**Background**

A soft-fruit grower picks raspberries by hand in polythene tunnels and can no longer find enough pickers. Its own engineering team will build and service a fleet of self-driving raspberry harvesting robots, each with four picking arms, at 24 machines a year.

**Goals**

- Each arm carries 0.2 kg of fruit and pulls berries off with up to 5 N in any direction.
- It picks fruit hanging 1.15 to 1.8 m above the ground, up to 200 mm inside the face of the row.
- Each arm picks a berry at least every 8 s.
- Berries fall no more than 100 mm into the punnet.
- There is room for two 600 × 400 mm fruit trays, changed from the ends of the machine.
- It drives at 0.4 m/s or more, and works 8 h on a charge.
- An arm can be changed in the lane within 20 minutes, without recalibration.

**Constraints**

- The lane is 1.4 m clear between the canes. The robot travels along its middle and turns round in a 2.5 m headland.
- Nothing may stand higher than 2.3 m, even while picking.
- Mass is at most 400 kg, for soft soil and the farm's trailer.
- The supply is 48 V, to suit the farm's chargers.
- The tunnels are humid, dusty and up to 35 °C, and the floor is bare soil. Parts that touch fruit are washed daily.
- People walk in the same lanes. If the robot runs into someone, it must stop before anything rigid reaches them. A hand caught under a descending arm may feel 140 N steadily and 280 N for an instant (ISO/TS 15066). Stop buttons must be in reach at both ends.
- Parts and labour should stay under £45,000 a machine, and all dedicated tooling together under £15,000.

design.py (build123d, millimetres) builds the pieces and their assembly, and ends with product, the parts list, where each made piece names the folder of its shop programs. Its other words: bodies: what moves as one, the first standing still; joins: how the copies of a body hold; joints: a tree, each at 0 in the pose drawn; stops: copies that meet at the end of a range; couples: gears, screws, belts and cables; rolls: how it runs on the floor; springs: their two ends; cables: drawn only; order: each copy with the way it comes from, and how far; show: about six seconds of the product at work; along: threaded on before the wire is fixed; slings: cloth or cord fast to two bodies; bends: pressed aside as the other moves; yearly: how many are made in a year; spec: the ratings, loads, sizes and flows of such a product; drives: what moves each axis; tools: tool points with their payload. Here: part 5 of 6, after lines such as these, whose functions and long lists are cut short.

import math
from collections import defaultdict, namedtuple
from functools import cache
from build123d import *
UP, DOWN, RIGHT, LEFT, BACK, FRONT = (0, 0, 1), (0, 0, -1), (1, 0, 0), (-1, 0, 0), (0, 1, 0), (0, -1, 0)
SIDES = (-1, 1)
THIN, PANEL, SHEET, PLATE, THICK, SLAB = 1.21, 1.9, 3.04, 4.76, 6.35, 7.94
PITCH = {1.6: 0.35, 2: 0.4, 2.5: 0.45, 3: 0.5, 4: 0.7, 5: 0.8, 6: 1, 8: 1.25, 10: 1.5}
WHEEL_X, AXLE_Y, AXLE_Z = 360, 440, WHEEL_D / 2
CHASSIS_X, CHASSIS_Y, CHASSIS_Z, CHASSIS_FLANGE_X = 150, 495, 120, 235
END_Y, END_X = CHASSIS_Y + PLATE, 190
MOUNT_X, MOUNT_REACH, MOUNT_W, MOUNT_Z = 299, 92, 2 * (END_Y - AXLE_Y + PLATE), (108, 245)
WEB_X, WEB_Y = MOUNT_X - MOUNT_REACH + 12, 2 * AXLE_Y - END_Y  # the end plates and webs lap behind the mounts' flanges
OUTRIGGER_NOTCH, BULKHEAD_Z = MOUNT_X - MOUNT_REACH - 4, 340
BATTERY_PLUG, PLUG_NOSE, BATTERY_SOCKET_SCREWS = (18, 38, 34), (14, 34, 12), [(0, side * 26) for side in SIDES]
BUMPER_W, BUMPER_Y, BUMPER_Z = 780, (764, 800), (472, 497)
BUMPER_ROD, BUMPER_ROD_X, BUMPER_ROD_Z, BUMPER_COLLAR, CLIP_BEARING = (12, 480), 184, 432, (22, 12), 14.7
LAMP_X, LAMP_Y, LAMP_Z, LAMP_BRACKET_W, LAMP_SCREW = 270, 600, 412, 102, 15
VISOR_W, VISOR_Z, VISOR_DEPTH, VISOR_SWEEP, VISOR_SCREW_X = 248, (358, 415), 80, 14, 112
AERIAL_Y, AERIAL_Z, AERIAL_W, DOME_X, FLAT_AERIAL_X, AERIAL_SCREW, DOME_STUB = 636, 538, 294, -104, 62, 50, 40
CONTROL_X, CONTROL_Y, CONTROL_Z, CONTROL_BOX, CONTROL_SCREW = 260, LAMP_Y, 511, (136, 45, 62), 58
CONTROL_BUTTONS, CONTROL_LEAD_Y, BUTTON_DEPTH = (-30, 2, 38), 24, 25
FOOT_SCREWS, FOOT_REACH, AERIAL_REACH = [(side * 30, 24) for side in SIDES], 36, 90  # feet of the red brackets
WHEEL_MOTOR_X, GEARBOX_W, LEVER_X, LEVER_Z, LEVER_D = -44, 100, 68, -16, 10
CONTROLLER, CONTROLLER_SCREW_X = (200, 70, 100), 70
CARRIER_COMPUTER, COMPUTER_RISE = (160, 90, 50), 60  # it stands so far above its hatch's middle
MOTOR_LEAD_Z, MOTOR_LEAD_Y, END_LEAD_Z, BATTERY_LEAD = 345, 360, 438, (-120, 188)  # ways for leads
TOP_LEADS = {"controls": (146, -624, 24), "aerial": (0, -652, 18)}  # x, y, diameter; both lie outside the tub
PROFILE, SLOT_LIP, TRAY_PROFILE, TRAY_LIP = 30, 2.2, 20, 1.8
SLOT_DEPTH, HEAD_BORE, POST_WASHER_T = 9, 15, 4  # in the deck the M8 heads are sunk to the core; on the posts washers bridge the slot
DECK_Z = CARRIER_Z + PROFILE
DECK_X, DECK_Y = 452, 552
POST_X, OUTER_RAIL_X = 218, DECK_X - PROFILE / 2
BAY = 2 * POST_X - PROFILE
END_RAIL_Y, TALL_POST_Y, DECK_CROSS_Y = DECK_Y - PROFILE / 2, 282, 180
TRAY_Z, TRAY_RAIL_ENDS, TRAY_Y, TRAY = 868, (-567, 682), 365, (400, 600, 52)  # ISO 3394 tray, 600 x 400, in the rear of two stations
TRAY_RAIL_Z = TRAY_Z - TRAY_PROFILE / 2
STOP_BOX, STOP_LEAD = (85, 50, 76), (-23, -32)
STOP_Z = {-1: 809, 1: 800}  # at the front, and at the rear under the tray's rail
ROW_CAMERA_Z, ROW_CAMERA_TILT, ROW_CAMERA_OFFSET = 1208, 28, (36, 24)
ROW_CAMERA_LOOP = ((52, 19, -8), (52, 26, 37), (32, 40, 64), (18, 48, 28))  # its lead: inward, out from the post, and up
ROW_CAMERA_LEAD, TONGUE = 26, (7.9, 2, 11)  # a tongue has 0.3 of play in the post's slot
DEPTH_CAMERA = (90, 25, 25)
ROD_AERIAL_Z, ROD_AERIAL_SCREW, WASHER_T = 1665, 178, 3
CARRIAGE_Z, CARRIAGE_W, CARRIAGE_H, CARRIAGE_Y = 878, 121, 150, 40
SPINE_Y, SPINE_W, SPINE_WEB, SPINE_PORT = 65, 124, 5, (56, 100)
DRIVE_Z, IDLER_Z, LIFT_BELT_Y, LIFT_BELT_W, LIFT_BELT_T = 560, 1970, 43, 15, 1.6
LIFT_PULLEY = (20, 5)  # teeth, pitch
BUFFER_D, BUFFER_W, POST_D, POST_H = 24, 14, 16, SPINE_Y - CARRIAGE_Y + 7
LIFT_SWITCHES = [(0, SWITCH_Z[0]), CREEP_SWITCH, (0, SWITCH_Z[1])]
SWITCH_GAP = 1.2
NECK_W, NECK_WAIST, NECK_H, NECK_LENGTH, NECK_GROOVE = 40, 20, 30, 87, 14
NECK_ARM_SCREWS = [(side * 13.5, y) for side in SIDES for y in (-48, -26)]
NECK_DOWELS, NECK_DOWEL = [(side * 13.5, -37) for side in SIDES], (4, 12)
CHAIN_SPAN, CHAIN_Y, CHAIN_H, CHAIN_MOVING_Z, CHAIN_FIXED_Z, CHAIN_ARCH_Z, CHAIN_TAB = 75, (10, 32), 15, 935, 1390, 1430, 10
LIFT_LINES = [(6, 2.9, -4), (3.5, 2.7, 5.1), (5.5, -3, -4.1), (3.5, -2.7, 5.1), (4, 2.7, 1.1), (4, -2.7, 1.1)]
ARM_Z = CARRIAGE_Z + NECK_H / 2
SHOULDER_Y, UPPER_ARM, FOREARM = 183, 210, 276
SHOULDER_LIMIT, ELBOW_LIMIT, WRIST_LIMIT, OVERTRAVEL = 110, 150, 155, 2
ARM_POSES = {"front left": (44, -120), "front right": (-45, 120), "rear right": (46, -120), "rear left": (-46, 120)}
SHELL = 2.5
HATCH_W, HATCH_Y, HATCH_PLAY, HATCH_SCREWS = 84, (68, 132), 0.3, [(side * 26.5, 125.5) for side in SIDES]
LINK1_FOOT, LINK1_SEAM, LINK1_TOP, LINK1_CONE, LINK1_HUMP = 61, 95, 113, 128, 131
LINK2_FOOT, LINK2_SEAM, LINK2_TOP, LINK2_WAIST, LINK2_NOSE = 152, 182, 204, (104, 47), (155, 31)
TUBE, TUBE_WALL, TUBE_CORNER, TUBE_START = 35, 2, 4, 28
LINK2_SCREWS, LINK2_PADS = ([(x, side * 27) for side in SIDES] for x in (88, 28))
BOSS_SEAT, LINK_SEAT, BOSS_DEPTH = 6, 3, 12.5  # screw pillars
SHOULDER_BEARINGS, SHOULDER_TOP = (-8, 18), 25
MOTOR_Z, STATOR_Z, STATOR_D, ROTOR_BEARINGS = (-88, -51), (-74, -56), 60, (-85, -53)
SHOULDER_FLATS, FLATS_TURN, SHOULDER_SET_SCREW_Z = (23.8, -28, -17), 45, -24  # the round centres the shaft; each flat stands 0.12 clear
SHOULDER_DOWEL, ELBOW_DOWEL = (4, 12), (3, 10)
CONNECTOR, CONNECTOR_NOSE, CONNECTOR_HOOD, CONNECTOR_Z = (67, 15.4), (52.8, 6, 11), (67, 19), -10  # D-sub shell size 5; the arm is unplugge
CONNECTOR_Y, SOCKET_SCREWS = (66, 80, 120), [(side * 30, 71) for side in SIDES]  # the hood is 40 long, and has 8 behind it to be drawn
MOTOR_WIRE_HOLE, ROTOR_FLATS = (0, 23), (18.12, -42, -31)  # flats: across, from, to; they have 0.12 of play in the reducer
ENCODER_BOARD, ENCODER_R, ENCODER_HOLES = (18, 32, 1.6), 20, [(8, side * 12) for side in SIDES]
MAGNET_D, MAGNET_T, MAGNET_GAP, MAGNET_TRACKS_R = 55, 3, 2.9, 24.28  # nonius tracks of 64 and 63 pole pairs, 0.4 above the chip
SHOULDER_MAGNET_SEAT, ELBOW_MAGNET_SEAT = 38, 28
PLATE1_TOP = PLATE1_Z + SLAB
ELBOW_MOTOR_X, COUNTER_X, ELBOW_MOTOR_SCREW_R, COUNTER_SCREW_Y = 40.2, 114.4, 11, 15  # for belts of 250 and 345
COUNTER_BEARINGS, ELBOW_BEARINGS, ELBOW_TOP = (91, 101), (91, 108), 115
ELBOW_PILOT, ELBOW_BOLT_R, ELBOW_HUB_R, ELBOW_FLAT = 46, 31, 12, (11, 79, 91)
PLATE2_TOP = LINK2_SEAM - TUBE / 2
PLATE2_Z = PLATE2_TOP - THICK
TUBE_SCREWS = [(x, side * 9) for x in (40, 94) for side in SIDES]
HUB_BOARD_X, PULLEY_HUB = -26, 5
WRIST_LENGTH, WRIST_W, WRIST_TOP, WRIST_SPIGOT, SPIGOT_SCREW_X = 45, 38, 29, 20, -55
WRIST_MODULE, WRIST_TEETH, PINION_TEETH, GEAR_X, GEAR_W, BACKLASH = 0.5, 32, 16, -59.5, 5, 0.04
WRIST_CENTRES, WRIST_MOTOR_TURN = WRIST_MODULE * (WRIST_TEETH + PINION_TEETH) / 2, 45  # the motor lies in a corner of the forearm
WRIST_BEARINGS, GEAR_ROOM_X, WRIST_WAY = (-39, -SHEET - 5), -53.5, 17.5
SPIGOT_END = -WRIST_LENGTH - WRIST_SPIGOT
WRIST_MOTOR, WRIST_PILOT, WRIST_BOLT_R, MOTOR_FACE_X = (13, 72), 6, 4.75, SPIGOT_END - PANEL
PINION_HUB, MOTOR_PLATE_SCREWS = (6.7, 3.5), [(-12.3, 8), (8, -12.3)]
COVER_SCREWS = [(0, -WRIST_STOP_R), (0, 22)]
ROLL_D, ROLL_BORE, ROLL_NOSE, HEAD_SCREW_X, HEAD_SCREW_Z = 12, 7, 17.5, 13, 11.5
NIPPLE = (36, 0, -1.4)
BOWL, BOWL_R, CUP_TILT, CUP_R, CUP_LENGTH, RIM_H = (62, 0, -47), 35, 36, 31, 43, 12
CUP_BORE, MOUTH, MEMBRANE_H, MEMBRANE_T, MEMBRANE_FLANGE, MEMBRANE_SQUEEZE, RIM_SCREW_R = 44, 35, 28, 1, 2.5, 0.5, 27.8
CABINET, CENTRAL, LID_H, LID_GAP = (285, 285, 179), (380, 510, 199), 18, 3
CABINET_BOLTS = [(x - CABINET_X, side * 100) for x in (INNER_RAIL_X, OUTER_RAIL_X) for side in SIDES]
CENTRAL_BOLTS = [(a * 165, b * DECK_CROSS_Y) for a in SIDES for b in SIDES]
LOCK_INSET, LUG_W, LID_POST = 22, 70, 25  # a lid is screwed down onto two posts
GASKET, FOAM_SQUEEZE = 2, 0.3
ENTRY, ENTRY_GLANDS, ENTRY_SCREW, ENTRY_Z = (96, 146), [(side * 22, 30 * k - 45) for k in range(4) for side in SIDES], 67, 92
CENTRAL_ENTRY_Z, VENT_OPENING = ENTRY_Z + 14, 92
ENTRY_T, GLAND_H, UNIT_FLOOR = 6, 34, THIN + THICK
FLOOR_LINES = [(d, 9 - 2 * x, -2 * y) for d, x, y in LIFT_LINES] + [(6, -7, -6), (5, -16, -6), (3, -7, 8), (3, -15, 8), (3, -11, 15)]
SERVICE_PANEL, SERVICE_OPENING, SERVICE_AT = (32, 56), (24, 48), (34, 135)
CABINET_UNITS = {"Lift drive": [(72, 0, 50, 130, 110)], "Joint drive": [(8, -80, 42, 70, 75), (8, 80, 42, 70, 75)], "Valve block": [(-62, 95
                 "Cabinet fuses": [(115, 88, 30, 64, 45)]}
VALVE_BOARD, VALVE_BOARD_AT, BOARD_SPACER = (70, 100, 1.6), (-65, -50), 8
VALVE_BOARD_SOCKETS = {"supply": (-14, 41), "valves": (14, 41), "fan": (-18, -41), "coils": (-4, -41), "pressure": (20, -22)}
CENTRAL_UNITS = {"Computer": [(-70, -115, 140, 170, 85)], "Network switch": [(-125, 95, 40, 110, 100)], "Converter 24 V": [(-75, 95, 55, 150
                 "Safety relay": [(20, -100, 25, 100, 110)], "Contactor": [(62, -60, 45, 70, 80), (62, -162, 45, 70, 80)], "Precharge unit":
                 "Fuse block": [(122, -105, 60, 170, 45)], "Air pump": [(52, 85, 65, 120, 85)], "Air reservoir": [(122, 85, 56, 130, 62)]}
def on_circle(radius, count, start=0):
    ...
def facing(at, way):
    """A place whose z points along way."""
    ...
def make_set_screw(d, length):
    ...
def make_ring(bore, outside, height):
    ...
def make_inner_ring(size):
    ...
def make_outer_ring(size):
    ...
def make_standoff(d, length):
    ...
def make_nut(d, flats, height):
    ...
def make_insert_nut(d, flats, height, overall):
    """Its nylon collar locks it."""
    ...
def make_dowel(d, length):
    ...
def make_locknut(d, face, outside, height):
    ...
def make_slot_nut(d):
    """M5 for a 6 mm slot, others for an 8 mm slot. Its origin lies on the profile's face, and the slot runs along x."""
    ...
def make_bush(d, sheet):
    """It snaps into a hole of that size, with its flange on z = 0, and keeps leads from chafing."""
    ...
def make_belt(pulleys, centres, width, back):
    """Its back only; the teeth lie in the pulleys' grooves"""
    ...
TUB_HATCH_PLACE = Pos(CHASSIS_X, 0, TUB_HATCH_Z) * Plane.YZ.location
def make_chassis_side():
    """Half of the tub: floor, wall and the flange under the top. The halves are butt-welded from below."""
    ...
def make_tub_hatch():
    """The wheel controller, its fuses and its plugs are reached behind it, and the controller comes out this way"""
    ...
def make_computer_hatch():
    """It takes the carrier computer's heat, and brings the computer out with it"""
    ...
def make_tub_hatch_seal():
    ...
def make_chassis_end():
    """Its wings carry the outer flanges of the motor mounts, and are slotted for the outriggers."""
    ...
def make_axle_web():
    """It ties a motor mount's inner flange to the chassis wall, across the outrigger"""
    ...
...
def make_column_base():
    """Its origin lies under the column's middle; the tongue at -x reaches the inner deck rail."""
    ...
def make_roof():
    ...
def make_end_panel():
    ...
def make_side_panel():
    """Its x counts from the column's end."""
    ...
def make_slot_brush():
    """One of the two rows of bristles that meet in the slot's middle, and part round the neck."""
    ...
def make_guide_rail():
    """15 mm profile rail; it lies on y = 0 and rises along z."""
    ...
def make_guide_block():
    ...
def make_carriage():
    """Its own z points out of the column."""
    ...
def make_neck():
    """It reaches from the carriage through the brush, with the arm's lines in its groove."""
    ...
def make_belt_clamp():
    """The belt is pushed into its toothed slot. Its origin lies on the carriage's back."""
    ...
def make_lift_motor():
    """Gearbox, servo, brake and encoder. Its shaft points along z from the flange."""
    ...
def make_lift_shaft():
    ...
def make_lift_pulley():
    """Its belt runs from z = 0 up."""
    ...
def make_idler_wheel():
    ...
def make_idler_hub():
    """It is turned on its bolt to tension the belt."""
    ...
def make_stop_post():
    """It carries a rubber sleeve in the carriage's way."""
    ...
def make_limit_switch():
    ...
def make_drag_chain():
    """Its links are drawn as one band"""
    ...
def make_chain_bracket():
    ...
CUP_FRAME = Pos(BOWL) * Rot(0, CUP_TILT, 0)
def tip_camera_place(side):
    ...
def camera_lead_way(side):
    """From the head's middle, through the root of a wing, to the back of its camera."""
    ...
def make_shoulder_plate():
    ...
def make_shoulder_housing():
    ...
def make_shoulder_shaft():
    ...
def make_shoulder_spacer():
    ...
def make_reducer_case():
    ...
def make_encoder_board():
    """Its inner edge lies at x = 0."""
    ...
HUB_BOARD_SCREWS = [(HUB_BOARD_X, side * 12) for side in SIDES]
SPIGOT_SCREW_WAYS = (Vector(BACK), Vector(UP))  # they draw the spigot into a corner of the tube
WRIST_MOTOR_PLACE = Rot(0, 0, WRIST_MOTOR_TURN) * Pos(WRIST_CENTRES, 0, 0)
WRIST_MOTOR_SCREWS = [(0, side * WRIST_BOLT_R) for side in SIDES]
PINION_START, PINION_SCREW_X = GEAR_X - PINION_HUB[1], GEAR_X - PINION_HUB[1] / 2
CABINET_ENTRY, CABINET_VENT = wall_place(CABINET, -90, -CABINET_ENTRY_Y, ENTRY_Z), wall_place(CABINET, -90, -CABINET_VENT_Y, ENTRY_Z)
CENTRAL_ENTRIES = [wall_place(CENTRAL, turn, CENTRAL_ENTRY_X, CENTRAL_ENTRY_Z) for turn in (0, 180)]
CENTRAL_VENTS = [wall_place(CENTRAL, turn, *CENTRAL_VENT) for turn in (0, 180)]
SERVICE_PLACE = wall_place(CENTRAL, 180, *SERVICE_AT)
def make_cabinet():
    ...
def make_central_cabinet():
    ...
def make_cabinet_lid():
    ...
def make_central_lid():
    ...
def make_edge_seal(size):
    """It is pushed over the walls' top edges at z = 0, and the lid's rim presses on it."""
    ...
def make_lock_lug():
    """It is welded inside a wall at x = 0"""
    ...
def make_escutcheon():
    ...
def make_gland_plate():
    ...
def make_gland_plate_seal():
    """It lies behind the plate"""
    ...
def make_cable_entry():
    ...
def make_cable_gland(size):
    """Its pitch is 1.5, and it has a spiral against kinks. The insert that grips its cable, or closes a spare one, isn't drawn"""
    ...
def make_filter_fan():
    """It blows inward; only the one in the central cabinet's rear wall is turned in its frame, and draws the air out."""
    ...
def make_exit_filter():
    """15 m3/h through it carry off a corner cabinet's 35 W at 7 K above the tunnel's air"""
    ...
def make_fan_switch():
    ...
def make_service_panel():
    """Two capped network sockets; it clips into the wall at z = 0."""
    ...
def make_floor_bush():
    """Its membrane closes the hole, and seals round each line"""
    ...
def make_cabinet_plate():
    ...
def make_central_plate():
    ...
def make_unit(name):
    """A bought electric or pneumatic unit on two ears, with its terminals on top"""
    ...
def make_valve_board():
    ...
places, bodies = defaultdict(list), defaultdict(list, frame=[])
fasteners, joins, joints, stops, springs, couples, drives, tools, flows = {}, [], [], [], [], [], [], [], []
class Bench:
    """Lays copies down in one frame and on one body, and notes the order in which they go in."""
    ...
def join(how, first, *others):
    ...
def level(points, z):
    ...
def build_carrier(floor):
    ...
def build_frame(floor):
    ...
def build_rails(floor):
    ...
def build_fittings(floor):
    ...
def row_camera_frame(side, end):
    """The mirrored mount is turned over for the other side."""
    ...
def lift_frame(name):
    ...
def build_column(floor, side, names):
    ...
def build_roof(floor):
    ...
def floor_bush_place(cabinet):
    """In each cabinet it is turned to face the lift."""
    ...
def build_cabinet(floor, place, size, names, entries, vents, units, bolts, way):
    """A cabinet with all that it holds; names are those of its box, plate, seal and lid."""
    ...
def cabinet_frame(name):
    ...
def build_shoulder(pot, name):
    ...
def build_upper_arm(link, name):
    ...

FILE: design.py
def build_head(wrist):
    head = wrist.aside()
    shell = head.put("Head")
    for side in SIDES:
        join("glue", shell, head.on(tip_camera_place(side)).put("Tip camera"))  # with silicone, which seals it and lets it be drawn out
    join("glue", shell, head.put("Air nipple", facing(NIPPLE, LEFT), LEFT))
    cup = head.on(CUP_FRAME * Pos(0, 0, CUP_LENGTH))
    join("press", shell, *cup.put_all("Insert M2", [Pos(at) for at in level(on_circle(RIM_SCREW_R, 3), 0)], travel=20))  # they are set hot
    liner = cup.aside(Pos(0, 0, MEMBRANE_SQUEEZE - MEMBRANE_H))
    liner.put("Membrane")
    for turn in (90, 270):
        liner.on(Rot(0, 0, turn)).put("Membrane spacer", Pos(0, 0, MEMBRANE_FLANGE), RIGHT, 30)
    cup.fit(liner)
    cup.put("Cup rim")
    cup.screws("cap", 2, 6, level(on_circle(RIM_SCREW_R, 3), 2.5), sunk=RIM_H)
    wrist.fit(head, RIGHT)
    for side in SIDES:
        wrist.screws("cap", 2.5, 8, [(HEAD_SCREW_X, 0, side * HEAD_SCREW_Z)], (0, 0, side), 16)
    tools.append({"on": shell, "at": cup.point((0, 0, RIM_H)), "payload_kg": 0.2})
    chamber = cup.point((1 - CUP_BORE / 2, 0, -MEMBRANE_H / 2))
    flows.append({"of": "air", "bar": 0.35, "in": wrist.point(Vector(NIPPLE) - (6, 0, 0)), "out": chamber, "bore": 1.4})


def build_forearm(link, name):
    head, rotor = f"{name} head", f"{name} wrist rotor"
    link.put("Forearm body")
    beam = link.aside()
    beam.put("Forearm plate", Pos(0, 0, PLATE2_Z))
    beam.put("Forearm", Pos(0, 0, LINK2_SEAM))
    beam.put("Nut plate", Pos(0, 0, PLATE2_TOP + TUBE_WALL), LEFT, 90)
    beam.screws("button", 4, 14, level(TUBE_SCREWS, PLATE2_Z), DOWN)
    beam.put("Tip hub", Pos(HUB_BOARD_X, 0, PLATE2_TOP))
    beam.screws("button", 3, 8, level(HUB_BOARD_SCREWS, PLATE2_TOP + 3))
    link.fit(beam)
    link.screws("cap", 4, 14, level(on_circle(ELBOW_HUB_R, 4, 45), PLATE2_TOP))
    link.put("Forearm lid")
    link.screws("tapping", 3.5, 19, level(LINK2_SCREWS, PLATE2_Z - LINK_SEAT), DOWN)
    wrist = link.aside(Pos(FOREARM, 0, LINK2_SEAM))
    housing = wrist.put("Wrist housing")
    roll = wrist.on(Plane.YZ.location)
    spindle = roll.aside()
    shaft = spindle.put("Roll shaft", body=head)
    rear = spindle.bearing("6801", WRIST_BEARINGS[0], head)
    spindle.put("Bearing spacer", body=head)
    front = spindle.bearing("6801", WRIST_BEARINGS[1], head)
    roll.fit(spindle)
    roll.put("Wrist cover", Pos(0, 0, -SHEET))
    for kind, place in zip(("cap", "button"), level(COVER_SCREWS, 0)):
        roll.screws(kind, 2.5, 8, [place])
    join("press", shaft, front[1], rear[1], roll.put("V-ring 12", body=head))
    join("glue", housing, front[0], rear[0])
    join("press", housing, roll.on(WRIST_MOTOR_PLACE).put("Pinion bush", Pos(0, 0, GEAR_ROOM_X), DOWN, 20))
    mounted = roll.aside()
    mounted.put("Wrist motor plate", Pos(0, 0, MOTOR_FACE_X))
    motor = mounted.on(WRIST_MOTOR_PLACE)
    meshing = motor.on(Rot(0, 0, 180 / PINION_TEETH), rotor)
    drive = motor.step([motor.copy("Wrist motor"), meshing.copy("Wrist motor shaft")], DOWN)
    motor.screws("cap", 1.6, 4, level(WRIST_MOTOR_SCREWS, SPIGOT_END))
    pinion = meshing.put("Wrist pinion")
    meshing.put("Set screw M2x3", facing((4.2, 0, PINION_SCREW_X), RIGHT), RIGHT, 4)
    roll.fit(mounted, DOWN, 30)
    roll.screws("button", 2.5, 6, level(MOTOR_PLATE_SCREWS, MOTOR_FACE_X), DOWN)
    link.fit(wrist, RIGHT, 110)
    wrist = link.on(Pos(FOREARM, 0, LINK2_SEAM))
    for way in SPIGOT_SCREW_WAYS:
        wrist.screws("button", 4, 8, [Vector(SPIGOT_SCREW_X, 0, 0) - way * TUBE / 2], -way)
    build_head(wrist.on(body=head))
    roll.joint(f"{name} wrist", head, range=[-WRIST_LIMIT, WRIST_LIMIT])
    motor.joint(rotor, rotor)
    couples.append({"follows": rotor, "drive": f"{name} wrist", "ratio": -WRIST_TEETH / PINION_TEETH, "between": [pinion, shaft]})
    drives.append({"joint": f"{name} wrist", "by": drive, "rated": 0.55, "peak": 0.85, "speed": 240})  # it is homed against its stop at a fifth of its current


def arm_benches(name):
    """The frames of an arm's pot, upper arm and forearm."""
    shoulder, elbow = ARM_POSES[name]
    pot = Bench(lift_frame(name) * Pos(0, -SHOULDER_Y, ARM_Z), f"{name} carriage")
    upper = pot.on(Rot(0, 0, shoulder - 90), f"{name} upper arm")
    return pot, upper, upper.on(Pos(UPPER_ARM, 0, 0) * Rot(0, 0, elbow), f"{name} forearm")


def build_arm(floor, name):
    pot, upper, forearm = arm_benches(name)
    socket = build_shoulder(pot, name)
    build_upper_arm(upper, name)
    build_forearm(forearm, name)
    floor.fit(pot)  # it is changed as a whole: the hatch and the plug behind it, and four screws under the neck; two dowels keep its calibration
    floor.on(lift_frame(name), pot.body).screws("cap", 5, 40, level(NECK_ARM_SCREWS, ARM_Z - NECK_H), DOWN)
    pot = floor.on(pot.frame, pot.body)
    join("press", socket, pot.put("Arm plug", path=[pot.way((0, CONNECTOR_NOSE[1] + 1, 0)), (0, 0, -50)]))  # its contacts grip
    pot.put("Pot hatch", way=DOWN)
    pot.screws("cap", 3, 12, level(HATCH_SCREWS, -BOSS_SEAT), DOWN, 16)


floor, slings, bends = Bench(), [], []
wheels = build_carrier(floor)
build_frame(floor)
build_column(floor, -1, ["front left", "rear left"])
build_column(floor, 1, ["front right", "rear right"])
build_roof(floor)
build_cabinet(floor, Pos(0, 0, DECK_Z), CENTRAL, ("Central cabinet", "Central plate", "Central seal", "Central lid"), CENTRAL_ENTRIES, CENTRAL_VENTS, CENTRAL_UNITS, CENTRAL_BOLTS, BACK)
build_rails(floor)
for arm in ARM_POSES:
    build_cabinet(floor, cabinet_frame(arm), CABINET, ("Cabinet", "Cabinet plate", "Cabinet seal", "Cabinet lid"), [CABINET_ENTRY], [CABINET_VENT], CABINET_UNITS, CABINET_BOLTS, (SIDES["right" in arm], 0, 0))
for arm in ARM_POSES:
    build_arm(floor, arm)
build_fittings(floor)

# ---------------------------------------------------------------- Cables and air lines

BLACK_LEAD, GREY_LEAD, AIR_LINE, ORANGE_LEAD, RED_LEAD = "black rubber", "#d8d8d2 plastic", "#1e8fe0 plastic", "#ee7420 plastic", "#c81e1e plastic"
BEND = 3.3  # the radius of a cable's bend where no other is given, in diameters
# The elbow's motor cable, the signal cable, the air line and the elbow's encoder cable: diameter, place in the socket, height in the cup, and place in the shoulder's bore
SHOULDER_LINES, SLACK_R = [(5.5, 8, -114, 3.2, 0), (4, 2.5, -109, -1, 3.4), (4, -2.5, -104.5, -1, -3.4), (3.5, -7, -100.5, -4.6, 0)], 46
COIL_R, COIL_START, COIL_PITCH, COIL_TURNS = 6.5, TUBE_START + 10, 14, 5.5  # the slack of the tip cameras' leads


def at(bench, *points, radius=0):
    return [(bench.body, Vector(bench.point(point)), radius) for point in points]


def cable(d, finish, *runs):
    """A cable from corner to corner of these runs, with every corner rounded."""
    corners = [corner for run in runs for corner in run]
    ways = [(b - a).normalized() for (_, a, _), (_, b, _) in zip(corners, corners[1:])]
    through = [(*corners[0][:2], ways[0])]
    for (body, corner, radius), arrives, leaves in zip(corners[1:], ways, ways[1:]):
        setback = (radius or BEND * d) * math.tan(math.radians(arrives.get_angle(leaves)) / 2)
        through += [(body, corner - arrives * setback, arrives), (body, corner + leaves * setback, leaves)] if setback > 0.3 else [(body, corner, leaves)]
    through.append((*corners[-1][:2], ways[-1]))
    cables.append({"d": d, "finish": finish, "through": [[body, [round(v, 2) for v in point], [round(v, 4) for v in way]] for body, point, way in through]})


def terminal(box, name, along, over, copy=0):
    """From a unit's terminals straight up to that height."""
    x, y, _, _, height = (CABINET_UNITS | CENTRAL_UNITS)[name][copy]
    return at(box, (x, y + along, UNIT_FLOOR + height), (x, y + along, over))


def board_socket(box, name, over):
    x, y = (a + b for a, b in zip(VALVE_BOARD_AT, VALVE_BOARD_SOCKETS[name]))
    return at(box, (x, y, UNIT_FLOOR + BOARD_SPACER + VALVE_BOARD[2]), (x, y, over))


def gland(entry, k, outside=26, inside=24, beside=0):
    """Through one of an entry's glands, from the outside in."""
    x, y = ENTRY_GLANDS[k]
    return at(entry, (x + beside, y, ENTRY_T + GLAND_H + outside), (x + beside, y, -inside))


def fan_lead(vent):
    return at(vent, (43, 43, -22), (43, 43, -36))


def through_floor(box, k, over, under):
    """Down through its own hole in a cabinet's floor bush."""
    _, x, y = FLOOR_LINES[k]
    return at(box.on(floor_bush_place(box.frame)), (x, y, over - UNIT_FLOOR), (x, y, -under - UNIT_FLOOR))


def lift_line(box, lift, carriage, k):
    """From a cabinet's floor, under the deck and through the drag chain and the neck's groove to the arm's plug."""
    _, x, row = LIFT_LINES[k]
    y, z = CHAIN_Y[0] + 11 + row, ARM_Z - NECK_GROOVE / 2 - row
    fixed, span = CHAIN_SPAN - x, CHAIN_SPAN / 2 - x
    return (through_floor(box, k, 110 + row, 18 + row) + at(lift, (20 - x, y, DECK_Z - 18 - row), (20 - x, y, DECK_Z + 25), (fixed, y, DECK_Z + 160))
            + at(lift, (fixed, y, CHAIN_ARCH_Z + span), (x, y, CHAIN_ARCH_Z + span), radius=span - 1)
            + at(carriage, (x, y, z), (x, CONNECTOR_Y[2] - SHOULDER_Y, z)))


def down_the_pot(pot, x):
    """From the arm's socket, beside the drive, into the pot's cup."""
    y = math.sqrt(47.5 ** 2 - x ** 2)
    return at(pot, (x, CONNECTOR_Y[0], CONNECTOR_Z), (x, y, CONNECTOR_Z), (x, y, MOTOR_Z[1] - 10))


def up_the_shoulder(pot, k):
    """Two thirds of a loose turn round the cup's pillars, in between two of them, and up the hollow shaft. 530 mm lie free, so the shoulder twists a line by 210 degrees a metre."""
    d, x, z, inward, beside = SHOULDER_LINES[k]
    gap = pot.on(Rot(0, 0, -30))
    return (down_the_pot(pot, x) + at(pot, (x, 41, z)) + at(pot, *level(on_circle(SLACK_R, 6, 150)[:3], z), radius=22)
            + at(gap, (SLACK_R, beside, z), (-inward, beside, z), radius=3 * d) + at(gap, (-inward, beside, SHOULDER_FLATS[1])))


def round_the_elbow(forearm):
    """An open loop under the forearm's lid, which winds and unwinds with the elbow. 430 mm lie free: 350 degrees a metre, if it all went into twist."""
    top = LINK2_TOP - 7
    corners = [(x - 8, y, top - drop) for (x, y), drop in zip(on_circle(34, 6, 180), (0, 2, 5, 8, 14, 22))]
    return at(forearm, (-3, 0, top), *corners, (HUB_BOARD_X, 8, corners[-1][2]))


def round_the_air_line(tube, side):
    """A loose coil in the forearm, which winds and unwinds with the wrist."""
    corners = on_circle(COIL_R * math.sqrt(2), 4, -90 - side * 45)
    return at(tube, *[(COIL_START + COIL_PITCH * k / 4, *corners[k % 4]) for k in range(round(4 * COIL_TURNS) + 1)], radius=COIL_R - 0.5)


def along_the_upper_arm(upper, side):
    """Past the elbow motor, down through the plate and up the elbow's shaft."""
    z, low = PLATE1_TOP + 6.5, LINK1_FOOT + SHELL + 3
    return at(upper, (0, side * 5, z + 11), (24, side * 26, z + 9), (58, side * 25, z + 2), (72, side * 22.5, z), (128, side * 22.5, z), (154, side * 6, z), (154, side * 3, low), (UPPER_ARM, side * 3, low))


def wire_arm(name):
    pot, upper, forearm = arm_benches(name)
    box, lift = Bench(cabinet_frame(name)), Bench(lift_frame(name))
    carriage, wrist = lift.on(body=pot.body), forearm.on(Pos(FOREARM, 0, LINK2_SEAM))
    head, hand = wrist.on(body=f"{name} head"), SIDES["left" in name]
    outward = 0 if name in ("front right", "rear left") else 1
    for k, (finish, unit, along, copy) in enumerate(((BLACK_LEAD, "Joint drive", 0, outward), (GREY_LEAD, "Joint drive", 12, outward), (BLACK_LEAD, "Joint drive", 0, 1 - outward),
                                                     (GREY_LEAD, "Joint drive", 12, 1 - outward), (GREY_LEAD, "Arm controller", 0, 0), (AIR_LINE, "Valve block", -6, 0))):
        d, _, row = LIFT_LINES[k]
        cable(d, finish, terminal(box, unit, along, 110 + row, copy), lift_line(box, lift, carriage, k))
    hub, bore = HUB_BOARD_X + 7, MOTOR_FACE_X - WRIST_MOTOR[1] - 6
    cable(4, BLACK_LEAD, down_the_pot(pot, 14), at(pot, (15, 45, MOTOR_Z[0] - 15), (*MOTOR_WIRE_HOLE, MOTOR_Z[0] - 15), (*MOTOR_WIRE_HOLE, STATOR_Z[0])))
    cable(3.5, GREY_LEAD, at(pot, (-3, CONNECTOR_Y[0], -4.5), (-3, 54, -4.5), (0, 52, SHOULDER_TOP + 3.5), (0, ENCODER_R + ENCODER_BOARD[0], SHOULDER_TOP + 3.5)))
    cable(5.5, BLACK_LEAD, up_the_shoulder(pot, 0), at(upper, (-1, 0, PLATE1_TOP + 14), (ELBOW_MOTOR_X - 21.5, 0, PLATE1_TOP + 14)))
    cable(3.5, GREY_LEAD, up_the_shoulder(pot, 3),
          at(upper, (-5.7, 0, PLATE1_TOP + 25), (22, 27, PLATE1_TOP + 23), (62, 24, PLATE1_TOP + 20), (94, 9, PLATE1_TOP + 9.5), (140, 9, PLATE1_TOP + 9.5), (164, 0, ELBOW_TOP + 3),
             (UPPER_ARM - ENCODER_R - ENCODER_BOARD[0], 0, ELBOW_TOP + 3)))
    cable(4, GREY_LEAD, up_the_shoulder(pot, 1), along_the_upper_arm(upper, 1), at(upper, (UPPER_ARM, 3, ELBOW_TOP)), round_the_elbow(forearm))
    cable(4, AIR_LINE, up_the_shoulder(pot, 2), along_the_upper_arm(upper, -1), at(upper, (UPPER_ARM, -3, ELBOW_TOP)),
          at(forearm, (3, 0, LINK2_SEAM + NIPPLE[2])), at(wrist, (bore, 0, NIPPLE[2])), at(head, (NIPPLE[0] - 7, 0, NIPPLE[2])))  # it is pushed over the nipple's barb
    tube = forearm.on(Pos(0, 0, LINK2_SEAM))
    for side in SIDES:
        middle, root, camera = camera_lead_way(side)
        cable(1.6, BLACK_LEAD, at(tube, (hub, -side * COIL_R, -COIL_R)), round_the_air_line(tube, side), at(wrist, (bore, side * 1.6, 1.6)),
              at(head, (middle.X, side * 1.6, 1.6), root, camera + (root - camera).normalized() * 7.5))
    cable(2, BLACK_LEAD, at(forearm, (hub, 6.5, PLATE2_TOP + 14), (TUBE_START, WRIST_CENTRES, PLATE2_TOP + 14)),
          at(wrist.on(Plane.YZ.location * WRIST_MOTOR_PLACE), (0, 0, bore - 20), (0, 0, MOTOR_FACE_X - WRIST_MOTOR[1])))

    socket_z = DRIVE_Z + 42
    for d, k, finish in ((6, 0, ORANGE_LEAD), (5, 1, BLACK_LEAD)):  # the lift's motor with its brake, and its encoder
        x, side_x, y = -6 - 8 * k, -76 - 8 * k, SPINE_Y + 115 + 25 * k
        cable(d, finish, terminal(box, "Lift drive", 16 * k - 8, 146), through_floor(box, 6 + k, 146, 24),
              at(lift, (x, 24, DECK_Z - 24), (x, 24, DECK_Z + 30), (side_x, 24, DECK_Z + 110), (side_x, y, socket_z + 44), (0, y, socket_z + 44), (0, y, socket_z)))
    for k, (x, z) in enumerate(LIFT_SWITCHES):
        y, low = SPINE_Y + 60 + 6 * k, DECK_Z - 13
        cable(3, BLACK_LEAD, terminal(box, "Lift drive", 20 + 7 * k, 136), through_floor(box, 8 + k, 136, DECK_Z - low),
              at(lift, (-23, 19 + 5 * k, low), (-23, 19 + 5 * k, DECK_Z + 20), (-68, 19 + 5 * k, DECK_Z + 70 - 6 * k), (-68, y, socket_z + 70), (x, y, socket_z + 90), (x, y, z), (x, CARRIAGE_Y + SWITCH_GAP + 45, z)))
    for copy, side in enumerate(SIDES):
        cable(3, GREY_LEAD, terminal(box, "Lift drive", side * 55, 134), terminal(box, "Joint drive", side * 24, 134, copy)[::-1])
    for d, along, z, end in ((5, -23, 140, terminal(box, "Lift drive", 42, 140)), (5, -16, 156, terminal(box, "Joint drive", -12, 156)), (5, -9, 102, terminal(box, "Joint drive", -12, 102, 1)),
                             (4, -2, 124, terminal(box, "Arm controller", -2, 124)), (2.5, 4, 128, board_socket(box, "coils", 128))):
        cable(d, BLACK_LEAD, terminal(box, "Cabinet fuses", along, z), end[::-1])
    cable(3, GREY_LEAD, terminal(box, "Arm controller", -5, 96), terminal(box, "Joint drive", -24, 96, 1)[::-1])
    cable(3, GREY_LEAD, terminal(box, "Arm controller", 5, 82), board_socket(box, "supply", 82)[::-1])
    cable(3, BLACK_LEAD, board_socket(box, "valves", 76), terminal(box, "Valve block", 0, 90)[::-1])
    cable(4, AIR_LINE, terminal(box, "Valve block", -1, 100), board_socket(box, "pressure", 100)[::-1])
    cable(2.5, BLACK_LEAD, fan_lead(box.on(CABINET_VENT)), board_socket(box, "fan", 70)[::-1])

    # The bundle across the bay, from the central cabinet
    centre, entry = Bench(Pos(0, 0, DECK_Z)), box.on(CABINET_ENTRY)
    end, side = (SIDES[word in name] for word in ("rear", "right"))
    source, near = centre.on(CENTRAL_ENTRIES[end > 0]), side != end
    first = 1 if near else 0
    for k, (d, finish, start, unit, z) in enumerate(((8, BLACK_LEAD, "Fuse block", "Cabinet fuses", 152), (5, GREY_LEAD, "Network switch", "Arm controller", 112), (6, AIR_LINE, "Air reservoir", "Valve block", 92))):
        ours, theirs = (6, 4, 5)[k], 2 * (3 - k) + first
        sag = at(centre, (side * 100 if near else side * 10, end * (390 + 14 * k), 80 + 20 * (2 - k)) if near else (side * 40, end * (400 + 14 * k), 30 + 12 * k))
        cable(d, finish, terminal(centre, start, end * ((8 if k else 46) + 12 * first), 166 - 10 * k), gland(source, theirs, 30, 34)[::-1], [] if near else sag, gland(entry, ours, 30),
              terminal(box, unit, 5 if k else 21, z)[::-1])


def wire_frame():
    world, centre = Bench(), Bench(Pos(0, 0, DECK_Z))
    boxes = {name: Bench(cabinet_frame(name)) for name in ARM_POSES}

    def into_cabinet(name, k):
        return gland(boxes[name].on(CABINET_ENTRY), k, 18, 14) + terminal(boxes[name], "Arm controller", k - 4, 98 + 2 * k)[::-1]

    for name in ARM_POSES:
        end, side = (SIDES[word in name] for word in ("rear", "right"))
        back, y, z = DEPTH_CAMERA[1] - ROW_CAMERA_OFFSET[0], -ROW_CAMERA_OFFSET[1], -side * end * ROW_CAMERA_LEAD
        post = side * POST_X, end * (TALL_POST_Y + PROFILE / 2 + 5)
        cable(4, BLACK_LEAD, at(Bench(row_camera_frame(side, end)), (back, y, z), (back + 48, y, z)),
              at(world, *[(side * (POST_X - inward), post[1] + end * out, ROW_CAMERA_Z + up) for inward, out, up in ROW_CAMERA_LOOP]),
              at(world, (post[0], post[1] + end * 50, ROW_CAMERA_Z - 90), (*post, ROW_CAMERA_Z - 150), (*post, DECK_Z + 240), (side * 150, post[1] + end * 30, DECK_Z + 205)), into_cabinet(name, 7))
        x, y, z = side * (BAY / 2 - TRAY_PROFILE - 16), end * (DECK_Y - 40), TRAY_RAIL_Z - 2
        cable(4, BLACK_LEAD, at(world, (x, TRAY_RAIL_ENDS[end > 0], z), (x, y + end * 10, z), (side * 190, y, z - 58), (side * 190, y, DECK_Z + 190)), into_cabinet(name, 3))
    for (end, z), name in zip(STOP_Z.items(), ("front left", "rear right")):
        x, y, low = STOP_LEAD[0] - POST_X, STOP_LEAD[1] - DECK_Y, z - STOP_BOX[2] / 2 - 38
        cable(5, GREY_LEAD, at(world.on(Rot(0, 0, 90 + 90 * end)), (-POST_X - 10, y, z - 4), (x, y, z - 18), (x, y, low), (x - 50, 30 - DECK_Y, low), (x - 20, 90 - DECK_Y, low - 6), (-160, 110 - DECK_Y, low - 16), (-135, 110 - DECK_Y, DECK_Z + 60)),
              gland(boxes[name].on(CABINET_ENTRY), 2, 18, 22), at(boxes[name], (-100, 46, 164)), terminal(boxes[name], "Cabinet fuses", 11, 164)[::-1])

    front, rear = (centre.on(entry) for entry in CENTRAL_ENTRIES)
    rod_x = BAY / 2 - 38
    cable(4, BLACK_LEAD, at(world, (rod_x, 0, ROD_AERIAL_Z - 160), (rod_x, 0, ROD_AERIAL_Z - 200), (rod_x + 20, 24, ROD_AERIAL_Z - 240), (POST_X, 21, ROD_AERIAL_Z - 290), (POST_X, 21, DECK_Z + 270), (160, 300, DECK_Z + 240), (-40, 340, DECK_Z + 200)),
          gland(rear, 0, 60, beside=-2.1), terminal(centre, "Network switch", 40, 150)[::-1])
    for along, unit, there, d, z in ((32, "Converter 24 V", -10, 6, 126), (38, "Converter 24 V", 0, 6, 118),
                                     (66, "Converter 12 V", 20, 5, 106), (72, "Network switch", 30, 3, 122), (77, "Air pump", 50, 4, 112), (-34, "Safety relay", -40, 3, 138)):
        cable(d, BLACK_LEAD, terminal(centre, "Fuse block", along, z), terminal(centre, unit, there, z)[::-1])
    for a, b, along, d, finish, z in (("Converter 12 V", "Computer", -40, 5, BLACK_LEAD, 116), ("Computer", "Network switch", -44, 5, GREY_LEAD, 132),
                                      ("Safety relay", "Computer", 0, 3, GREY_LEAD, 130), ("Air pump", "Air reservoir", -45, 6, AIR_LINE, 118)):
        cable(d, finish, terminal(centre, a, along, z), terminal(centre, b, along, z)[::-1])
    for d, along, z, feed, back in ((8, 8, 126, 19, -45), (4, 18, 112, 26, -54)):  # 48 V and switched 24 V, each through both contactors
        cable(d, BLACK_LEAD, terminal(centre, "Fuse block", feed, z), terminal(centre, "Contactor", along, z)[::-1])
        cable(d, BLACK_LEAD, terminal(centre, "Contactor", -along, z + 14 * (d < 8)), terminal(centre, "Contactor", along, z + 14 * (d < 8), 1)[::-1])
        cable(d, BLACK_LEAD, terminal(centre, "Contactor", -along, z, 1), terminal(centre, "Fuse block", back, z)[::-1])
    for copy, (along, there) in enumerate(((-26, 12), (26, -26))):  # coils and mirror contacts
        cable(4, GREY_LEAD, terminal(centre, "Contactor", along, 134, copy), terminal(centre, "Safety relay", there, 134)[::-1])
    cable(4, GREY_LEAD, terminal(centre, "Precharge unit", 10, 134), terminal(centre, "Safety relay", -33, 134)[::-1])
    cable(4, BLACK_LEAD, terminal(centre, "Precharge unit", -10, 104), terminal(centre, "Fuse block", -62, 104)[::-1])
    cable(4, BLACK_LEAD, terminal(centre, "Safety relay", 30, 142), terminal(centre, "Fuse block", -28, 142)[::-1])  # the stop loop, on to the corner cables
    for end, vent in zip(SIDES, CENTRAL_VENTS):
        cable(2.5, BLACK_LEAD, fan_lead(centre.on(vent)), terminal(centre, "Fuse block", 3 * end - 72, 150)[::-1])
    cable(4, GREY_LEAD, at(centre.on(SERVICE_PLACE), (0, 0, -18), (0, 0, -44)), terminal(centre, "Network switch", 47, SERVICE_AT[1])[::-1])

    # Carrier
    top, hatch = CHASSIS_Z + SHEET + CONTROLLER[2], world.on(Rot(0, 0, 180) * TUB_HATCH_PLACE * Pos(0, COMPUTER_RISE, GASKET * (1 - FOAM_SQUEEZE)))
    to_controller = lambda x, y, z: at(world, (x, y, z), (x, y, top))

    def to_computer(end, z):
        """With a bight that lets the hatch be drawn off."""
        return at(hatch, (-end * 250, z, -180), (-end * 140, z, -190), (-end * 125, z, -CARRIER_COMPUTER[2] / 2), (-end * CARRIER_COMPUTER[0] / 2, z, -CARRIER_COMPUTER[2] / 2))

    def through_top(end, k, z):
        return at(world, (*TOP_GLANDS[end][k], DECK_Z + CENTRAL_ENTRY_Z + ENTRY_GLANDS[k][1]), (*TOP_GLANDS[end][k], z))

    for k, finish in enumerate((GREY_LEAD, ORANGE_LEAD)):  # return and feed
        cable(8, finish, terminal(centre, "Fuse block", -10 * k, 120), gland(front, k, 40, 40)[::-1], through_top(-1, k, BULKHEAD_Z + 18), to_controller(60 + 20 * k, -10, BULKHEAD_Z + 18))
    cable(6, GREY_LEAD, terminal(centre, "Safety relay", 40, 172), at(centre, (-100, 170, 172)), gland(rear, 1, 40, 30)[::-1], through_top(1, 1, BULKHEAD_Z + 18), to_controller(-70, 14, BULKHEAD_Z + 18))
    cable(4, GREY_LEAD, terminal(centre, "Network switch", -30, 140), at(centre, (-100, 190, 140)), gland(rear, 0, 40, 30, 2.1)[::-1], through_top(1, 0, 400), to_computer(1, 35))
    cable(5, BLACK_LEAD, to_controller(-30, 0, 300)[::-1], at(world, (50, 0, 300)), at(hatch, (0, -25, -200), (0, -25, -CARRIER_COMPUTER[2])))
    x, y, _ = TOP_LEADS["controls"]
    station = world.on(Pos(CONTROL_X, -CONTROL_Y, CONTROL_Z))
    for pair in zip(CONTROL_BUTTONS, CONTROL_BUTTONS[1:]):
        (a, b), back = (button + 4 * side for button, side in zip(pair, SIDES[::-1])), BUTTON_DEPTH - CONTROL_BOX[1]
        for z, finish in ((4, RED_LEAD), (-4, BLACK_LEAD)):
            cable(2, finish, at(station, (a, back, z), (a, back + 10, z), (b, back + 10, z), (b, back, z)))
    under = lambda k: at(world, (5.6 * k, -END_Y - 40, END_LEAD_Z + 4), (5.6 * k, 20 - END_Y, END_LEAD_Z + 4)) + to_controller(10 + 20 * k, -14, END_LEAD_Z + 4)
    cable(5, BLACK_LEAD, at(station, (CONTROL_BUTTONS[0] - 11, -CONTROL_LEAD_Y, 0), (x - CONTROL_X, -CONTROL_LEAD_Y, 0)), at(world, (x, y, END_LEAD_Z + 2)), under(1))
    y = AERIAL_REACH / 2 + 5 - AERIAL_Y
    dome, flat = ((x, y, AERIAL_Z) for x in AERIAL_LEADS)
    cable(4, GREY_LEAD, at(world, dome, (*dome[:2], DECK_Z + 18), (dome[0], 70 - DECK_Y, DECK_Z + 8), (-120, 100 - DECK_Y, DECK_Z + 40)), into_cabinet("front left", 0))
    x, y, _ = TOP_LEADS["aerial"]
    cable(6, BLACK_LEAD, at(world, flat, (*flat[:2], AERIAL_Z - 24), (flat[0] - 8, y - 3, AERIAL_Z - 14), (x + 4, y, AERIAL_Z - 32), (x, y, DECK_Z - 20), (x, y, END_LEAD_Z + 2)), under(0)[:2], to_computer(-1, 35))
    for end in SIDES:
        half = world.on(Rot(0, 0, 90 + 90 * end))
        to_end = lambda x, y, z: at(half, (x, y, z), (x, y, top))
        x, z = BATTERY_LEAD
        back = -END_Y - 3 - BATTERY_PLUG[2]
        for side, finish in zip(SIDES, (BLACK_LEAD, RED_LEAD)):
            cable(8, finish, at(half, (-72, -END_Y, z + 26 + 8 * side), (-72, back - 28, z + 26 + 8 * side), (x, back - 28, z + 8 * side), (x, back, z + 8 * side)))
            cable(8, finish, at(half, (x, 30 - END_Y, z + 4.5 * side), (x, 40 - WEB_Y, z + 4.5 * side), (x - 12, -20, z - 28 + 5 * side), (-CONTROLLER[0] / 2, -20, z - 28 + 5 * side)))
        bumper, y, z = half.on(body=f"{'front' if end < 0 else 'rear'} bumper"), -BUMPER_Y[0] - 8, END_LEAD_Z + 10
        cable(3, BLACK_LEAD, at(bumper, (-150, y, BUMPER_Z[0]), (-150, y, z), (-150, y + 50, z)), at(half, (-50, -690, z), (-140, -620, z), (-6, -END_Y - 30, END_LEAD_Z + 4)), to_end(-10, -28, END_LEAD_Z + 4))
        for side in SIDES:
            cable(4, BLACK_LEAD, at(half, (side * LAMP_X, -LAMP_Y, LAMP_Z), (side * LAMP_X, 40 - LAMP_Y, LAMP_Z), (side * 3, -END_Y - 30, END_LEAD_Z - 5)), to_end(side * 30, -28, END_LEAD_Z - 5))
            cable(4, BLACK_LEAD, at(half.on(Pos(0, -END_Y, sum(VISOR_Z) / 2) * visor_face(side)), (-side * 30, DEPTH_CAMERA[1] + 3, 0), (-side * 30, DEPTH_CAMERA[1] + 12, 0)),
                  at(half, (side * 4, -END_Y - 4, sum(VISOR_Z) / 2), (side * 4, 30 - END_Y, sum(VISOR_Z) / 2)), to_computer(end, 15 + 6 * side))
            motor_x = MOUNT_X + WHEEL_MOTOR_X
            cable(8, BLACK_LEAD, at(half, (side * motor_x, -AXLE_Y, AXLE_Z + 168), (side * motor_x, -AXLE_Y, MOTOR_LEAD_Z + 4), (side * (CHASSIS_X + 40), -MOTOR_LEAD_Y, MOTOR_LEAD_Z), (side * 115, -MOTOR_LEAD_Y, MOTOR_LEAD_Z),
                                    (side * 92, -150, MOTOR_LEAD_Z - 20)), to_end(side * 90, -26, MOTOR_LEAD_Z - 30))


# Supply rails. Each cable is drawn as one sheath; its cores, and the plugs at its ends, are not
#   48 V, 160 A: two batteries with an 80 A fuse each; 16 mm2 red and black leads through the battery plugs to the wheel controller. The peaks add up to
#     80 A for the wheels, 56 A for the arms and 12 A for the converters. A pulled plug cuts its battery off, and fits the charger in the shed.
#   48 V, 80 A: from a fused output of the wheel controller, 16 mm2 orange and grey leads to the fuse block. It feeds Converter 24 V (10 A fuse, 1.5 mm2),
#     Converter 12 V (5 A, 0.75 mm2), and through the first poles of two contactors in series (16 mm2) the four corner cables (15 A fuses, 1.5 mm2, 14 A peak).
#   24 V, 12.5 A (8.7 A used), for controls only: Converter 24 V, back to the fuse block. Pump (5 A fuse, 0.5 mm2); network switch (2 A, 0.25 mm2); safety relay and each fan
#     (1 A, 0.25 mm2); each corner (3 A, 0.34 mm2); and through the contactors' second poles the switched 24 V of each corner (2 A, 0.34 mm2).
#   12 V, 8 A: Converter 12 V for the computer. The wheel controller makes 12 V, 8 A (5 A used) for the lamps and the carrier computer with its cameras and modem.
#   Each corner cabinet gets one black cable (48 V, 24 V, switched 24 V, stop loop), one grey Ethernet cable and one blue air line. Its cabinet fuses feed the lift
#     and joint drives (7.5 A, 0.75 mm2 each), the arm controller (24 V, and switched 24 V on its through terminals) and the valve board's coil socket (switched 24 V, 1 A).
#   Grey 3 mm leads loop CAN, the drives' 24 V and the switched 24 V of their safe-torque-off inputs from the arm controller through the joint drives and the lift drive.
# Motors, brakes and sensors
#   Wheel motors (20 A peak) with brakes and encoders: wheel controller, one black 8 mm cable each (2.5 mm2).
#   Lift motor (5 A) and brake: lift drive, orange 6 mm cable (0.75 mm2). Its encoder: black 5 mm cable. Limit and creep switches: lift drive, black 3 mm leads.
#   Shoulder motor (2.5 A, 6 A peak) with Hall sensors: a joint drive, black 6 mm cable (0.75 mm2) through the drag chain to the arm's plug, then its own short leads.
#   Elbow motor (1.6 A, 3 A peak) with Hall sensors: a joint drive, black 5.5 mm cable (8 x 0.25 mm2).
#   Encoder boards: the same drives, grey 3.5 mm leads of three twisted pairs in a screen (5 V, and BiSS clock and data on RS-422). All lines in the arms are torsion-rated, 360 degrees a metre.
#   Wrist motor (0.5 A peak) with encoder, and the two tip cameras: tip hub. Its grey 4 mm cable brings USB for the cameras, and switched 24 V for the motor's driver.
#   Fill and vent valves, pressure sensor and cabinet fan: valve board, on three 24 V outputs and the analogue input of the arm controller.
#   Membrane: blue 4 mm line from the valve block to the nipple in the head.
#   Row cameras, tray sensors and dome aerial: the nearest arm controller. Rod aerial (on the PoE port) and service panel: network switch. Lamps: wheel controller.
#   Visor cameras and flat aerial: carrier computer (USB 3). It steers the wheel controller by CAN, and hangs on the network switch by a grey 4 mm Ethernet cable.
# Stop circuit
#   Three stop buttons and both bumpers lie in two channels on the safety relay. The buttons on the posts reach it through the cabinet fuses' through terminals and the
#   corner cables; the control box and the bumpers through the wheel controller's terminals and a grey 6 mm cable.
#   Each of the relay's channels drops one contactor; its other outputs drop the precharge relay and the wheel controller's contactor and safe-torque-off input. All sixteen arm
#   drives, the wheels and the valve coils lose power: the lift and wheel brakes close, the joint drives short their windings, which damps the arms, and the vent valves open.
#   The mirror contacts of both contactors and the precharge relay lie in the feedback loop: with one welded, the other still opens, and the relay refuses the reset (the on button).
#   At a reset the precharge unit bridges the contactors by 22 ohm (2.4 A, 5 A fuse, 0.75 mm2), and lets their coils draw once the drives' links are within 1 V: after 0.5 s, at under 20 A.
cables = []
for arm in ARM_POSES:
    wire_arm(arm)
wire_frame()


CARRIER_GREEN, RED, CABINET_GREY, PANEL_GREY = "#14642c paint", "#c41e14 paint", "#c9c9c0 paint", "#a9b1c0 paint"
ARM_GREEN, ARM_GREY, BLACK, WHITE, YELLOW = "#12a860 paint", "#b4b6b6 paint", "#222226 plastic", "white plastic", "#f2c200 plastic"
BLACK_ANODISED = "#222226 anodised aluminium"
WHEEL_DRIVE = "right-angle geared motor 48 V 400 W, 1.27 N m, 100:1, with parking brake, freewheel clutch and encoder"
WHEEL = "wheel 12 x 3.50-6, lugged tyre on a steel rim"
LAMP = "LED work lamp 12 V 6 W"
GUIDE = "profile rail guide 15 mm, rail 1160 long with two sealed blocks"
LIFT_MOTOR = "servo motor 48 V 200 W with brake, multi-turn absolute encoder and 5:1 planetary gearbox"
IDLER = "eccentric tension idler HTD 5M 20 teeth on ball bearings"
REDUCER = "hollow cycloidal reducer 20:1, 84 across, with a 15 mm cable tube"
FRAMELESS = "frameless motor 60 mm with Hall sensors, 48 V 100 W, 0.5 N m"
ELBOW_MOTOR = "flat brushless motor 43 x 27 with Hall sensors and a long shaft, 48 V 65 W, 0.13 N m"
WRIST_DRIVE = "brushless planetary geared motor 13 x 72 with encoder and ball-bearing output, 67:1, 24 V 6 W, 0.3 N m"
ARM_CONNECTOR = "combination D-sub 36W4 with 32 contacts of 5 A, three of 20 A and one air contact"


def made(folder, material, finish, **more):
    return {"folder": folder, "material": material, "finish": finish, **more}


def bought(what, finish, material, grams, **more):
    return {"bought": what, "finish": finish, "material": material, "grams": grams, **more}


def thread(d, at, way, length, male=False, pitch=None):
    return {"male": male, "d": d, "pitch": pitch or PITCH[d], "from": at, "to": [a + length * w for a, w in zip(at, way)]}


def shaft_thread(d, pitch, start, end):
    return thread(d, (0, 0, start), UP, end - start, True, pitch)


def standoff(d, length, grams):
    return bought(f"hexagon standoff M{d} x {length}, male and female", "zinc steel", "steel", grams, threads=[thread(d, (0, 0, 0), DOWN, 8, True), thread(d, (0, 0, length), DOWN, 12)])


def arm_move(name, lift, shoulder, elbow, wrist=0):
    hand = math.copysign(1, ARM_POSES[name][0])
    return {f"{name} lift": lift, f"{name} shoulder": hand * shoulder - ARM_POSES[name][0], f"{name} elbow": hand * elbow - ARM_POSES[name][1], f"{name} wrist": hand * wrist}


def arms(seconds, *moves, **more):
    return {"move": more | {joint: value for name, move in zip(ARM_POSES, moves) for joint, value in arm_move(name, *move).items()}, "seconds": seconds}


def picking(seconds, rise, shoulder, elbow, **more):
    return arms(seconds, *[(lift + rise, shoulder, elbow) for lift in (560, 300, 620, 420)], **more)


def copies(name, piece):
    return [place * piece for place in places[name]]


if __name__ == "__main__":
    assembly = Compound(children=[
        *copies("Chassis side", make_chassis_side()),  # Chassis side
        *copies("Chassis end", make_chassis_end()),  # Chassis end
        *copies("Nut M8", make_nut(8, 13, 6.8)),  # Nut M8
        *copies("Bulkhead", make_bulkhead()),  # Bulkhead
        *copies("Battery stop", make_battery_stop()),  # Battery stop
        *copies("Outrigger", make_outrigger()),  # Outrigger
        *copies("Axle web", make_axle_web()),  # Axle web
        *copies("Motor mount", make_motor_mount()),  # Motor mount
        *copies("Wall bush", make_bush(24, SHEET)),  # Wall bush
        *copies("Bush 24", make_bush(24, PLATE)),  # Bush 24
        *copies("Battery pad", make_battery_pad()),  # Battery pad
        *copies("Battery runner", make_battery_runner()),  # Battery runner
        *copies("Wheel controller", make_wheel_controller()),  # Wheel controller
        *copies("Carrier top", make_carrier_top()),  # Carrier top
        *copies("Carrier computer", make_carrier_computer()),  # Carrier computer
        *copies("Tub hatch seal", make_tub_hatch_seal()),  # Tub hatch seal
        *copies("Tub hatch", make_tub_hatch()),  # Tub hatch
        *copies("Computer hatch", make_computer_hatch()),  # Computer hatch
        *copies("Bush 18", make_bush(18, PLATE)),  # Bush 18
        *copies("Insert nut M5", make_insert_nut(5, 8, 4.7, 6.2)),  # Insert nut M5
        *copies("Wheel gearmotor", make_wheel_gearbox()),  # Wheel gearmotor
        *copies("Wheel gearmotor shaft", make_wheel_shaft()),  # Wheel gearmotor shaft
        *copies("Release shaft", make_release_shaft()),  # Release shaft
        *copies("Release lever", make_release_lever()),  # Release lever
        *copies("Wheel hub", make_wheel_hub()),  # Wheel hub
        *copies("Hub washer", make_ring(8.4, 32, 3)),  # Hub washer
        *copies("Rim", make_rim()),  # Rim
        *copies("Tyre", make_tyre()),  # Tyre

        *copies("Battery", make_battery()),  # Battery
        *copies("Battery bar", make_battery_bar()),  # Battery bar
        *copies("Knob", make_knob()),  # Knob
        *copies("Battery socket", make_battery_socket()),  # Battery socket
        *copies("Battery plug", make_battery_plug()),  # Battery plug
        *copies("Visor", make_visor()),  # Visor
        *copies("Depth camera", make_depth_camera()),  # Depth camera
        *copies("Lamp bracket", make_lamp_bracket()),  # Lamp bracket
        *copies("Lamp", make_lamp()),  # Lamp
        *copies("Lamp lens", make_lamp_lens()),  # Lamp lens
        *copies("Bumper", make_bumper()),  # Bumper
        *copies("Bumper bracket", make_bumper_bracket()),  # Bumper bracket
        *copies("Bumper rod", make_bumper_rod()),  # Bumper rod
        *copies("Bumper guide", make_bumper_guide()),  # Bumper guide
        *copies("Guide packer", make_guide_packer()),  # Guide packer
        *copies("Bumper spring", make_bumper_spring()),  # Bumper spring
        *copies("Clip bearing", make_bush(CLIP_BEARING, SHEET)),  # Clip bearing
        *copies("Set collar", make_set_collar()),  # Set collar
        *copies("Aerial bracket", make_aerial_bracket()),  # Aerial bracket
        *copies("Dome aerial", make_dome_aerial()),  # Dome aerial
        *copies("Flat aerial", make_flat_aerial()),  # Flat aerial
        *copies("Aerial stub", make_standoff(5, DOME_STUB)),  # Aerial stub
        *copies("Control bracket", make_control_bracket()),  # Control bracket
        *copies("Control box", make_control_box()),  # Control box
        *copies("Off button", make_push_button()),  # Off button
        *copies("On button", make_push_button()),  # On button
        *copies("Stop button", make_stop_button()),  # Stop button
        *copies("Inner rail", make_member("Inner rail")),  # Inner rail
        *copies("Slot nut M6", make_slot_nut(6)),  # Slot nut M6
        *copies("Slot nut M8", make_slot_nut(8)),  # Slot nut M8
        *copies("Cross rail", make_member("Cross rail")),  # Cross rail
        *copies("End rail", make_member("End rail")),  # End rail
        *copies("Outer rail", make_member("Outer rail")),  # Outer rail
        *copies("Short post", make_member("Short post")),  # Short post
        *copies("Tall post", make_member("Tall post")),  # Tall post
        *copies("Centre post", make_member("Centre post")),  # Centre post
        *copies("Gusset", make_gusset()),  # Gusset
        *copies("Washer M8", make_ring(8.4, 21, POST_WASHER_T)),  # Washer M8
        *copies("Column base", make_column_base()),  # Column base
        *copies("Spine", make_member("Spine")),  # Spine
        *copies("Guide rail", make_guide_rail()),  # Guide rail
        *copies("Guide block", make_guide_block()),  # Guide block
        *copies("Stop post", make_stop_post()),  # Stop post
        *copies("Buffer", make_ring(POST_D - 0.5, BUFFER_D, BUFFER_W)),  # Buffer
        *copies("Limit switch", make_limit_switch()),  # Limit switch
        *copies("Switch nut", make_nut(8, 13, 4)),  # Switch nut
        *copies("Lift motor", make_lift_motor()),  # Lift motor
        *copies("Lift motor shaft", make_lift_shaft()),  # Lift motor shaft
        *copies("Lift pulley", make_lift_pulley()),  # Lift pulley
        *copies("Set screw M4x4", make_set_screw(4, 4)),  # Set screw M4x4
        *copies("Idler hub", make_idler_hub()),  # Idler hub
        *copies("Idler wheel", make_idler_wheel()),  # Idler wheel
        *copies("Insert nut M8", make_insert_nut(8, 13, 6.8, 9.2)),  # Insert nut M8
        *copies("Lift belt", make_belt((LIFT_PULLEY, LIFT_PULLEY), IDLER_Z - DRIVE_Z, LIFT_BELT_W, LIFT_BELT_T)),  # Lift belt
        *copies("Carriage", make_carriage()),  # Carriage
        *copies("Neck", make_neck()),  # Neck
        *copies("Neck dowel", make_dowel(*NECK_DOWEL)),  # Neck dowel
        *copies("Belt clamp", make_belt_clamp()),  # Belt clamp
        *copies("Chain bracket", make_chain_bracket()),  # Chain bracket
        *copies("Drag chain", make_drag_chain()),  # Drag chain
        *copies("Insert nut M4", make_insert_nut(4, 7, 3.2, 5)),  # Insert nut M4
        *copies("Corner post", make_member("Corner post")),  # Corner post
        *copies("Middle post", make_member("Middle post")),  # Middle post
        *copies("Side panel", make_side_panel()),  # Side panel
        *copies("End panel", make_end_panel()),  # End panel
        *copies("Slot brush", make_slot_brush()),  # Slot brush
        *copies("Roof", make_roof()),  # Roof
        *copies("Central cabinet", make_central_cabinet()),  # Central cabinet
        *copies("Lock lug", make_lock_lug()),  # Lock lug
        *copies("Central plate", make_central_plate()),  # Central plate
        *copies("Cable entry", make_cable_entry()),  # Cable entry
        *copies("Cable gland", make_cable_gland(16)),  # Cable gland
        *copies("Split gland", make_cable_gland(20)),  # Split gland
        *copies("Computer", make_unit("Computer")),  # Computer
        *copies("Network switch", make_unit("Network switch")),  # Network switch
        *copies("Converter 24 V", make_unit("Converter 24 V")),  # Converter 24 V
        *copies("Converter 12 V", make_unit("Converter 12 V")),  # Converter 12 V
        *copies("Safety relay", make_unit("Safety relay")),  # Safety relay
        *copies("Contactor", make_unit("Contactor")),  # Contactor
        *copies("Precharge unit", make_unit("Precharge unit")),  # Precharge unit
        *copies("Fuse block", make_unit("Fuse block")),  # Fuse block
        *copies("Air pump", make_unit("Air pump")),  # Air pump
        *copies("Air reservoir", make_unit("Air reservoir")),  # Air reservoir
        *copies("Filter fan", make_filter_fan()),  # Filter fan
        *copies("Exit filter", make_exit_filter()),  # Exit filter
        *copies("Fan switch", make_fan_switch()),  # Fan switch
        *copies("Service panel", make_service_panel()),  # Service panel
        *copies("Lid post", make_standoff(6, LID_POST)),  # Lid post
        *copies("Central seal", make_edge_seal(CENTRAL)),  # Central seal
        *copies("Central lid", make_central_lid()),  # Central lid
        *copies("Escutcheon", make_escutcheon()),  # Escutcheon
        *copies("Side rail", make_member("Side rail")),  # Side rail
        *copies("Washer M6", make_ring(6.4, 17, WASHER_T)),  # Washer M6
        *copies("Tray rail", make_member("Tray rail")),  # Tray rail
        *copies("Cabinet", make_cabinet()),  # Cabinet
        *copies("Cabinet plate", make_cabinet_plate()),  # Cabinet plate
        *copies("Lift drive", make_unit("Lift drive")),  # Lift drive
        *copies("Joint drive", make_unit("Joint drive")),  # Joint drive
        *copies("Valve block", make_unit("Valve block")),  # Valve block
        *copies("Arm controller", make_unit("Arm controller")),  # Arm controller
        *copies("Cabinet fuses", make_unit("Cabinet fuses")),  # Cabinet fuses
        *copies("Floor bush", make_floor_bush()),  # Floor bush
        *copies("Board spacer", make_ring(3.2, 6, BOARD_SPACER)),  # Board spacer
        *copies("Valve board", make_valve_board()),  # Valve board
        *copies("Gland plate seal", make_gland_plate_seal()),  # Gland plate seal
        *copies("Gland plate", make_gland_plate()),  # Gland plate
        *copies("Cabinet seal", make_edge_seal(CABINET)),  # Cabinet seal
        *copies("Cabinet lid", make_cabinet_lid()),  # Cabinet lid
        *copies("Shoulder plate", make_shoulder_plate()),  # Shoulder plate
        *copies("Shoulder housing", make_shoulder_housing()),  # Shoulder housing
        *copies("Bearing 6807 outer", make_outer_ring("6807")),  # Bearing 6807 outer
        *copies("Bearing 6807 inner", make_inner_ring("6807")),  # Bearing 6807 inner
        *copies("Shoulder spacer", make_shoulder_spacer()),  # Shoulder spacer
        *copies("Encoder board", make_encoder_board()),  # Encoder board
        *copies("Shoulder shaft", make_shoulder_shaft()),  # Shoulder shaft
        *copies("Shoulder dowel", make_dowel(*SHOULDER_DOWEL)),  # Shoulder dowel
        *copies("Locknut M30", make_locknut(30, 38, 45, 7)),  # Locknut M30
        *copies("Shoulder magnet ring", make_ring(SHOULDER_MAGNET_SEAT + 0.04, MAGNET_D, MAGNET_T)),  # Shoulder magnet ring
        *copies("Reducer case", make_reducer_case()),  # Reducer case
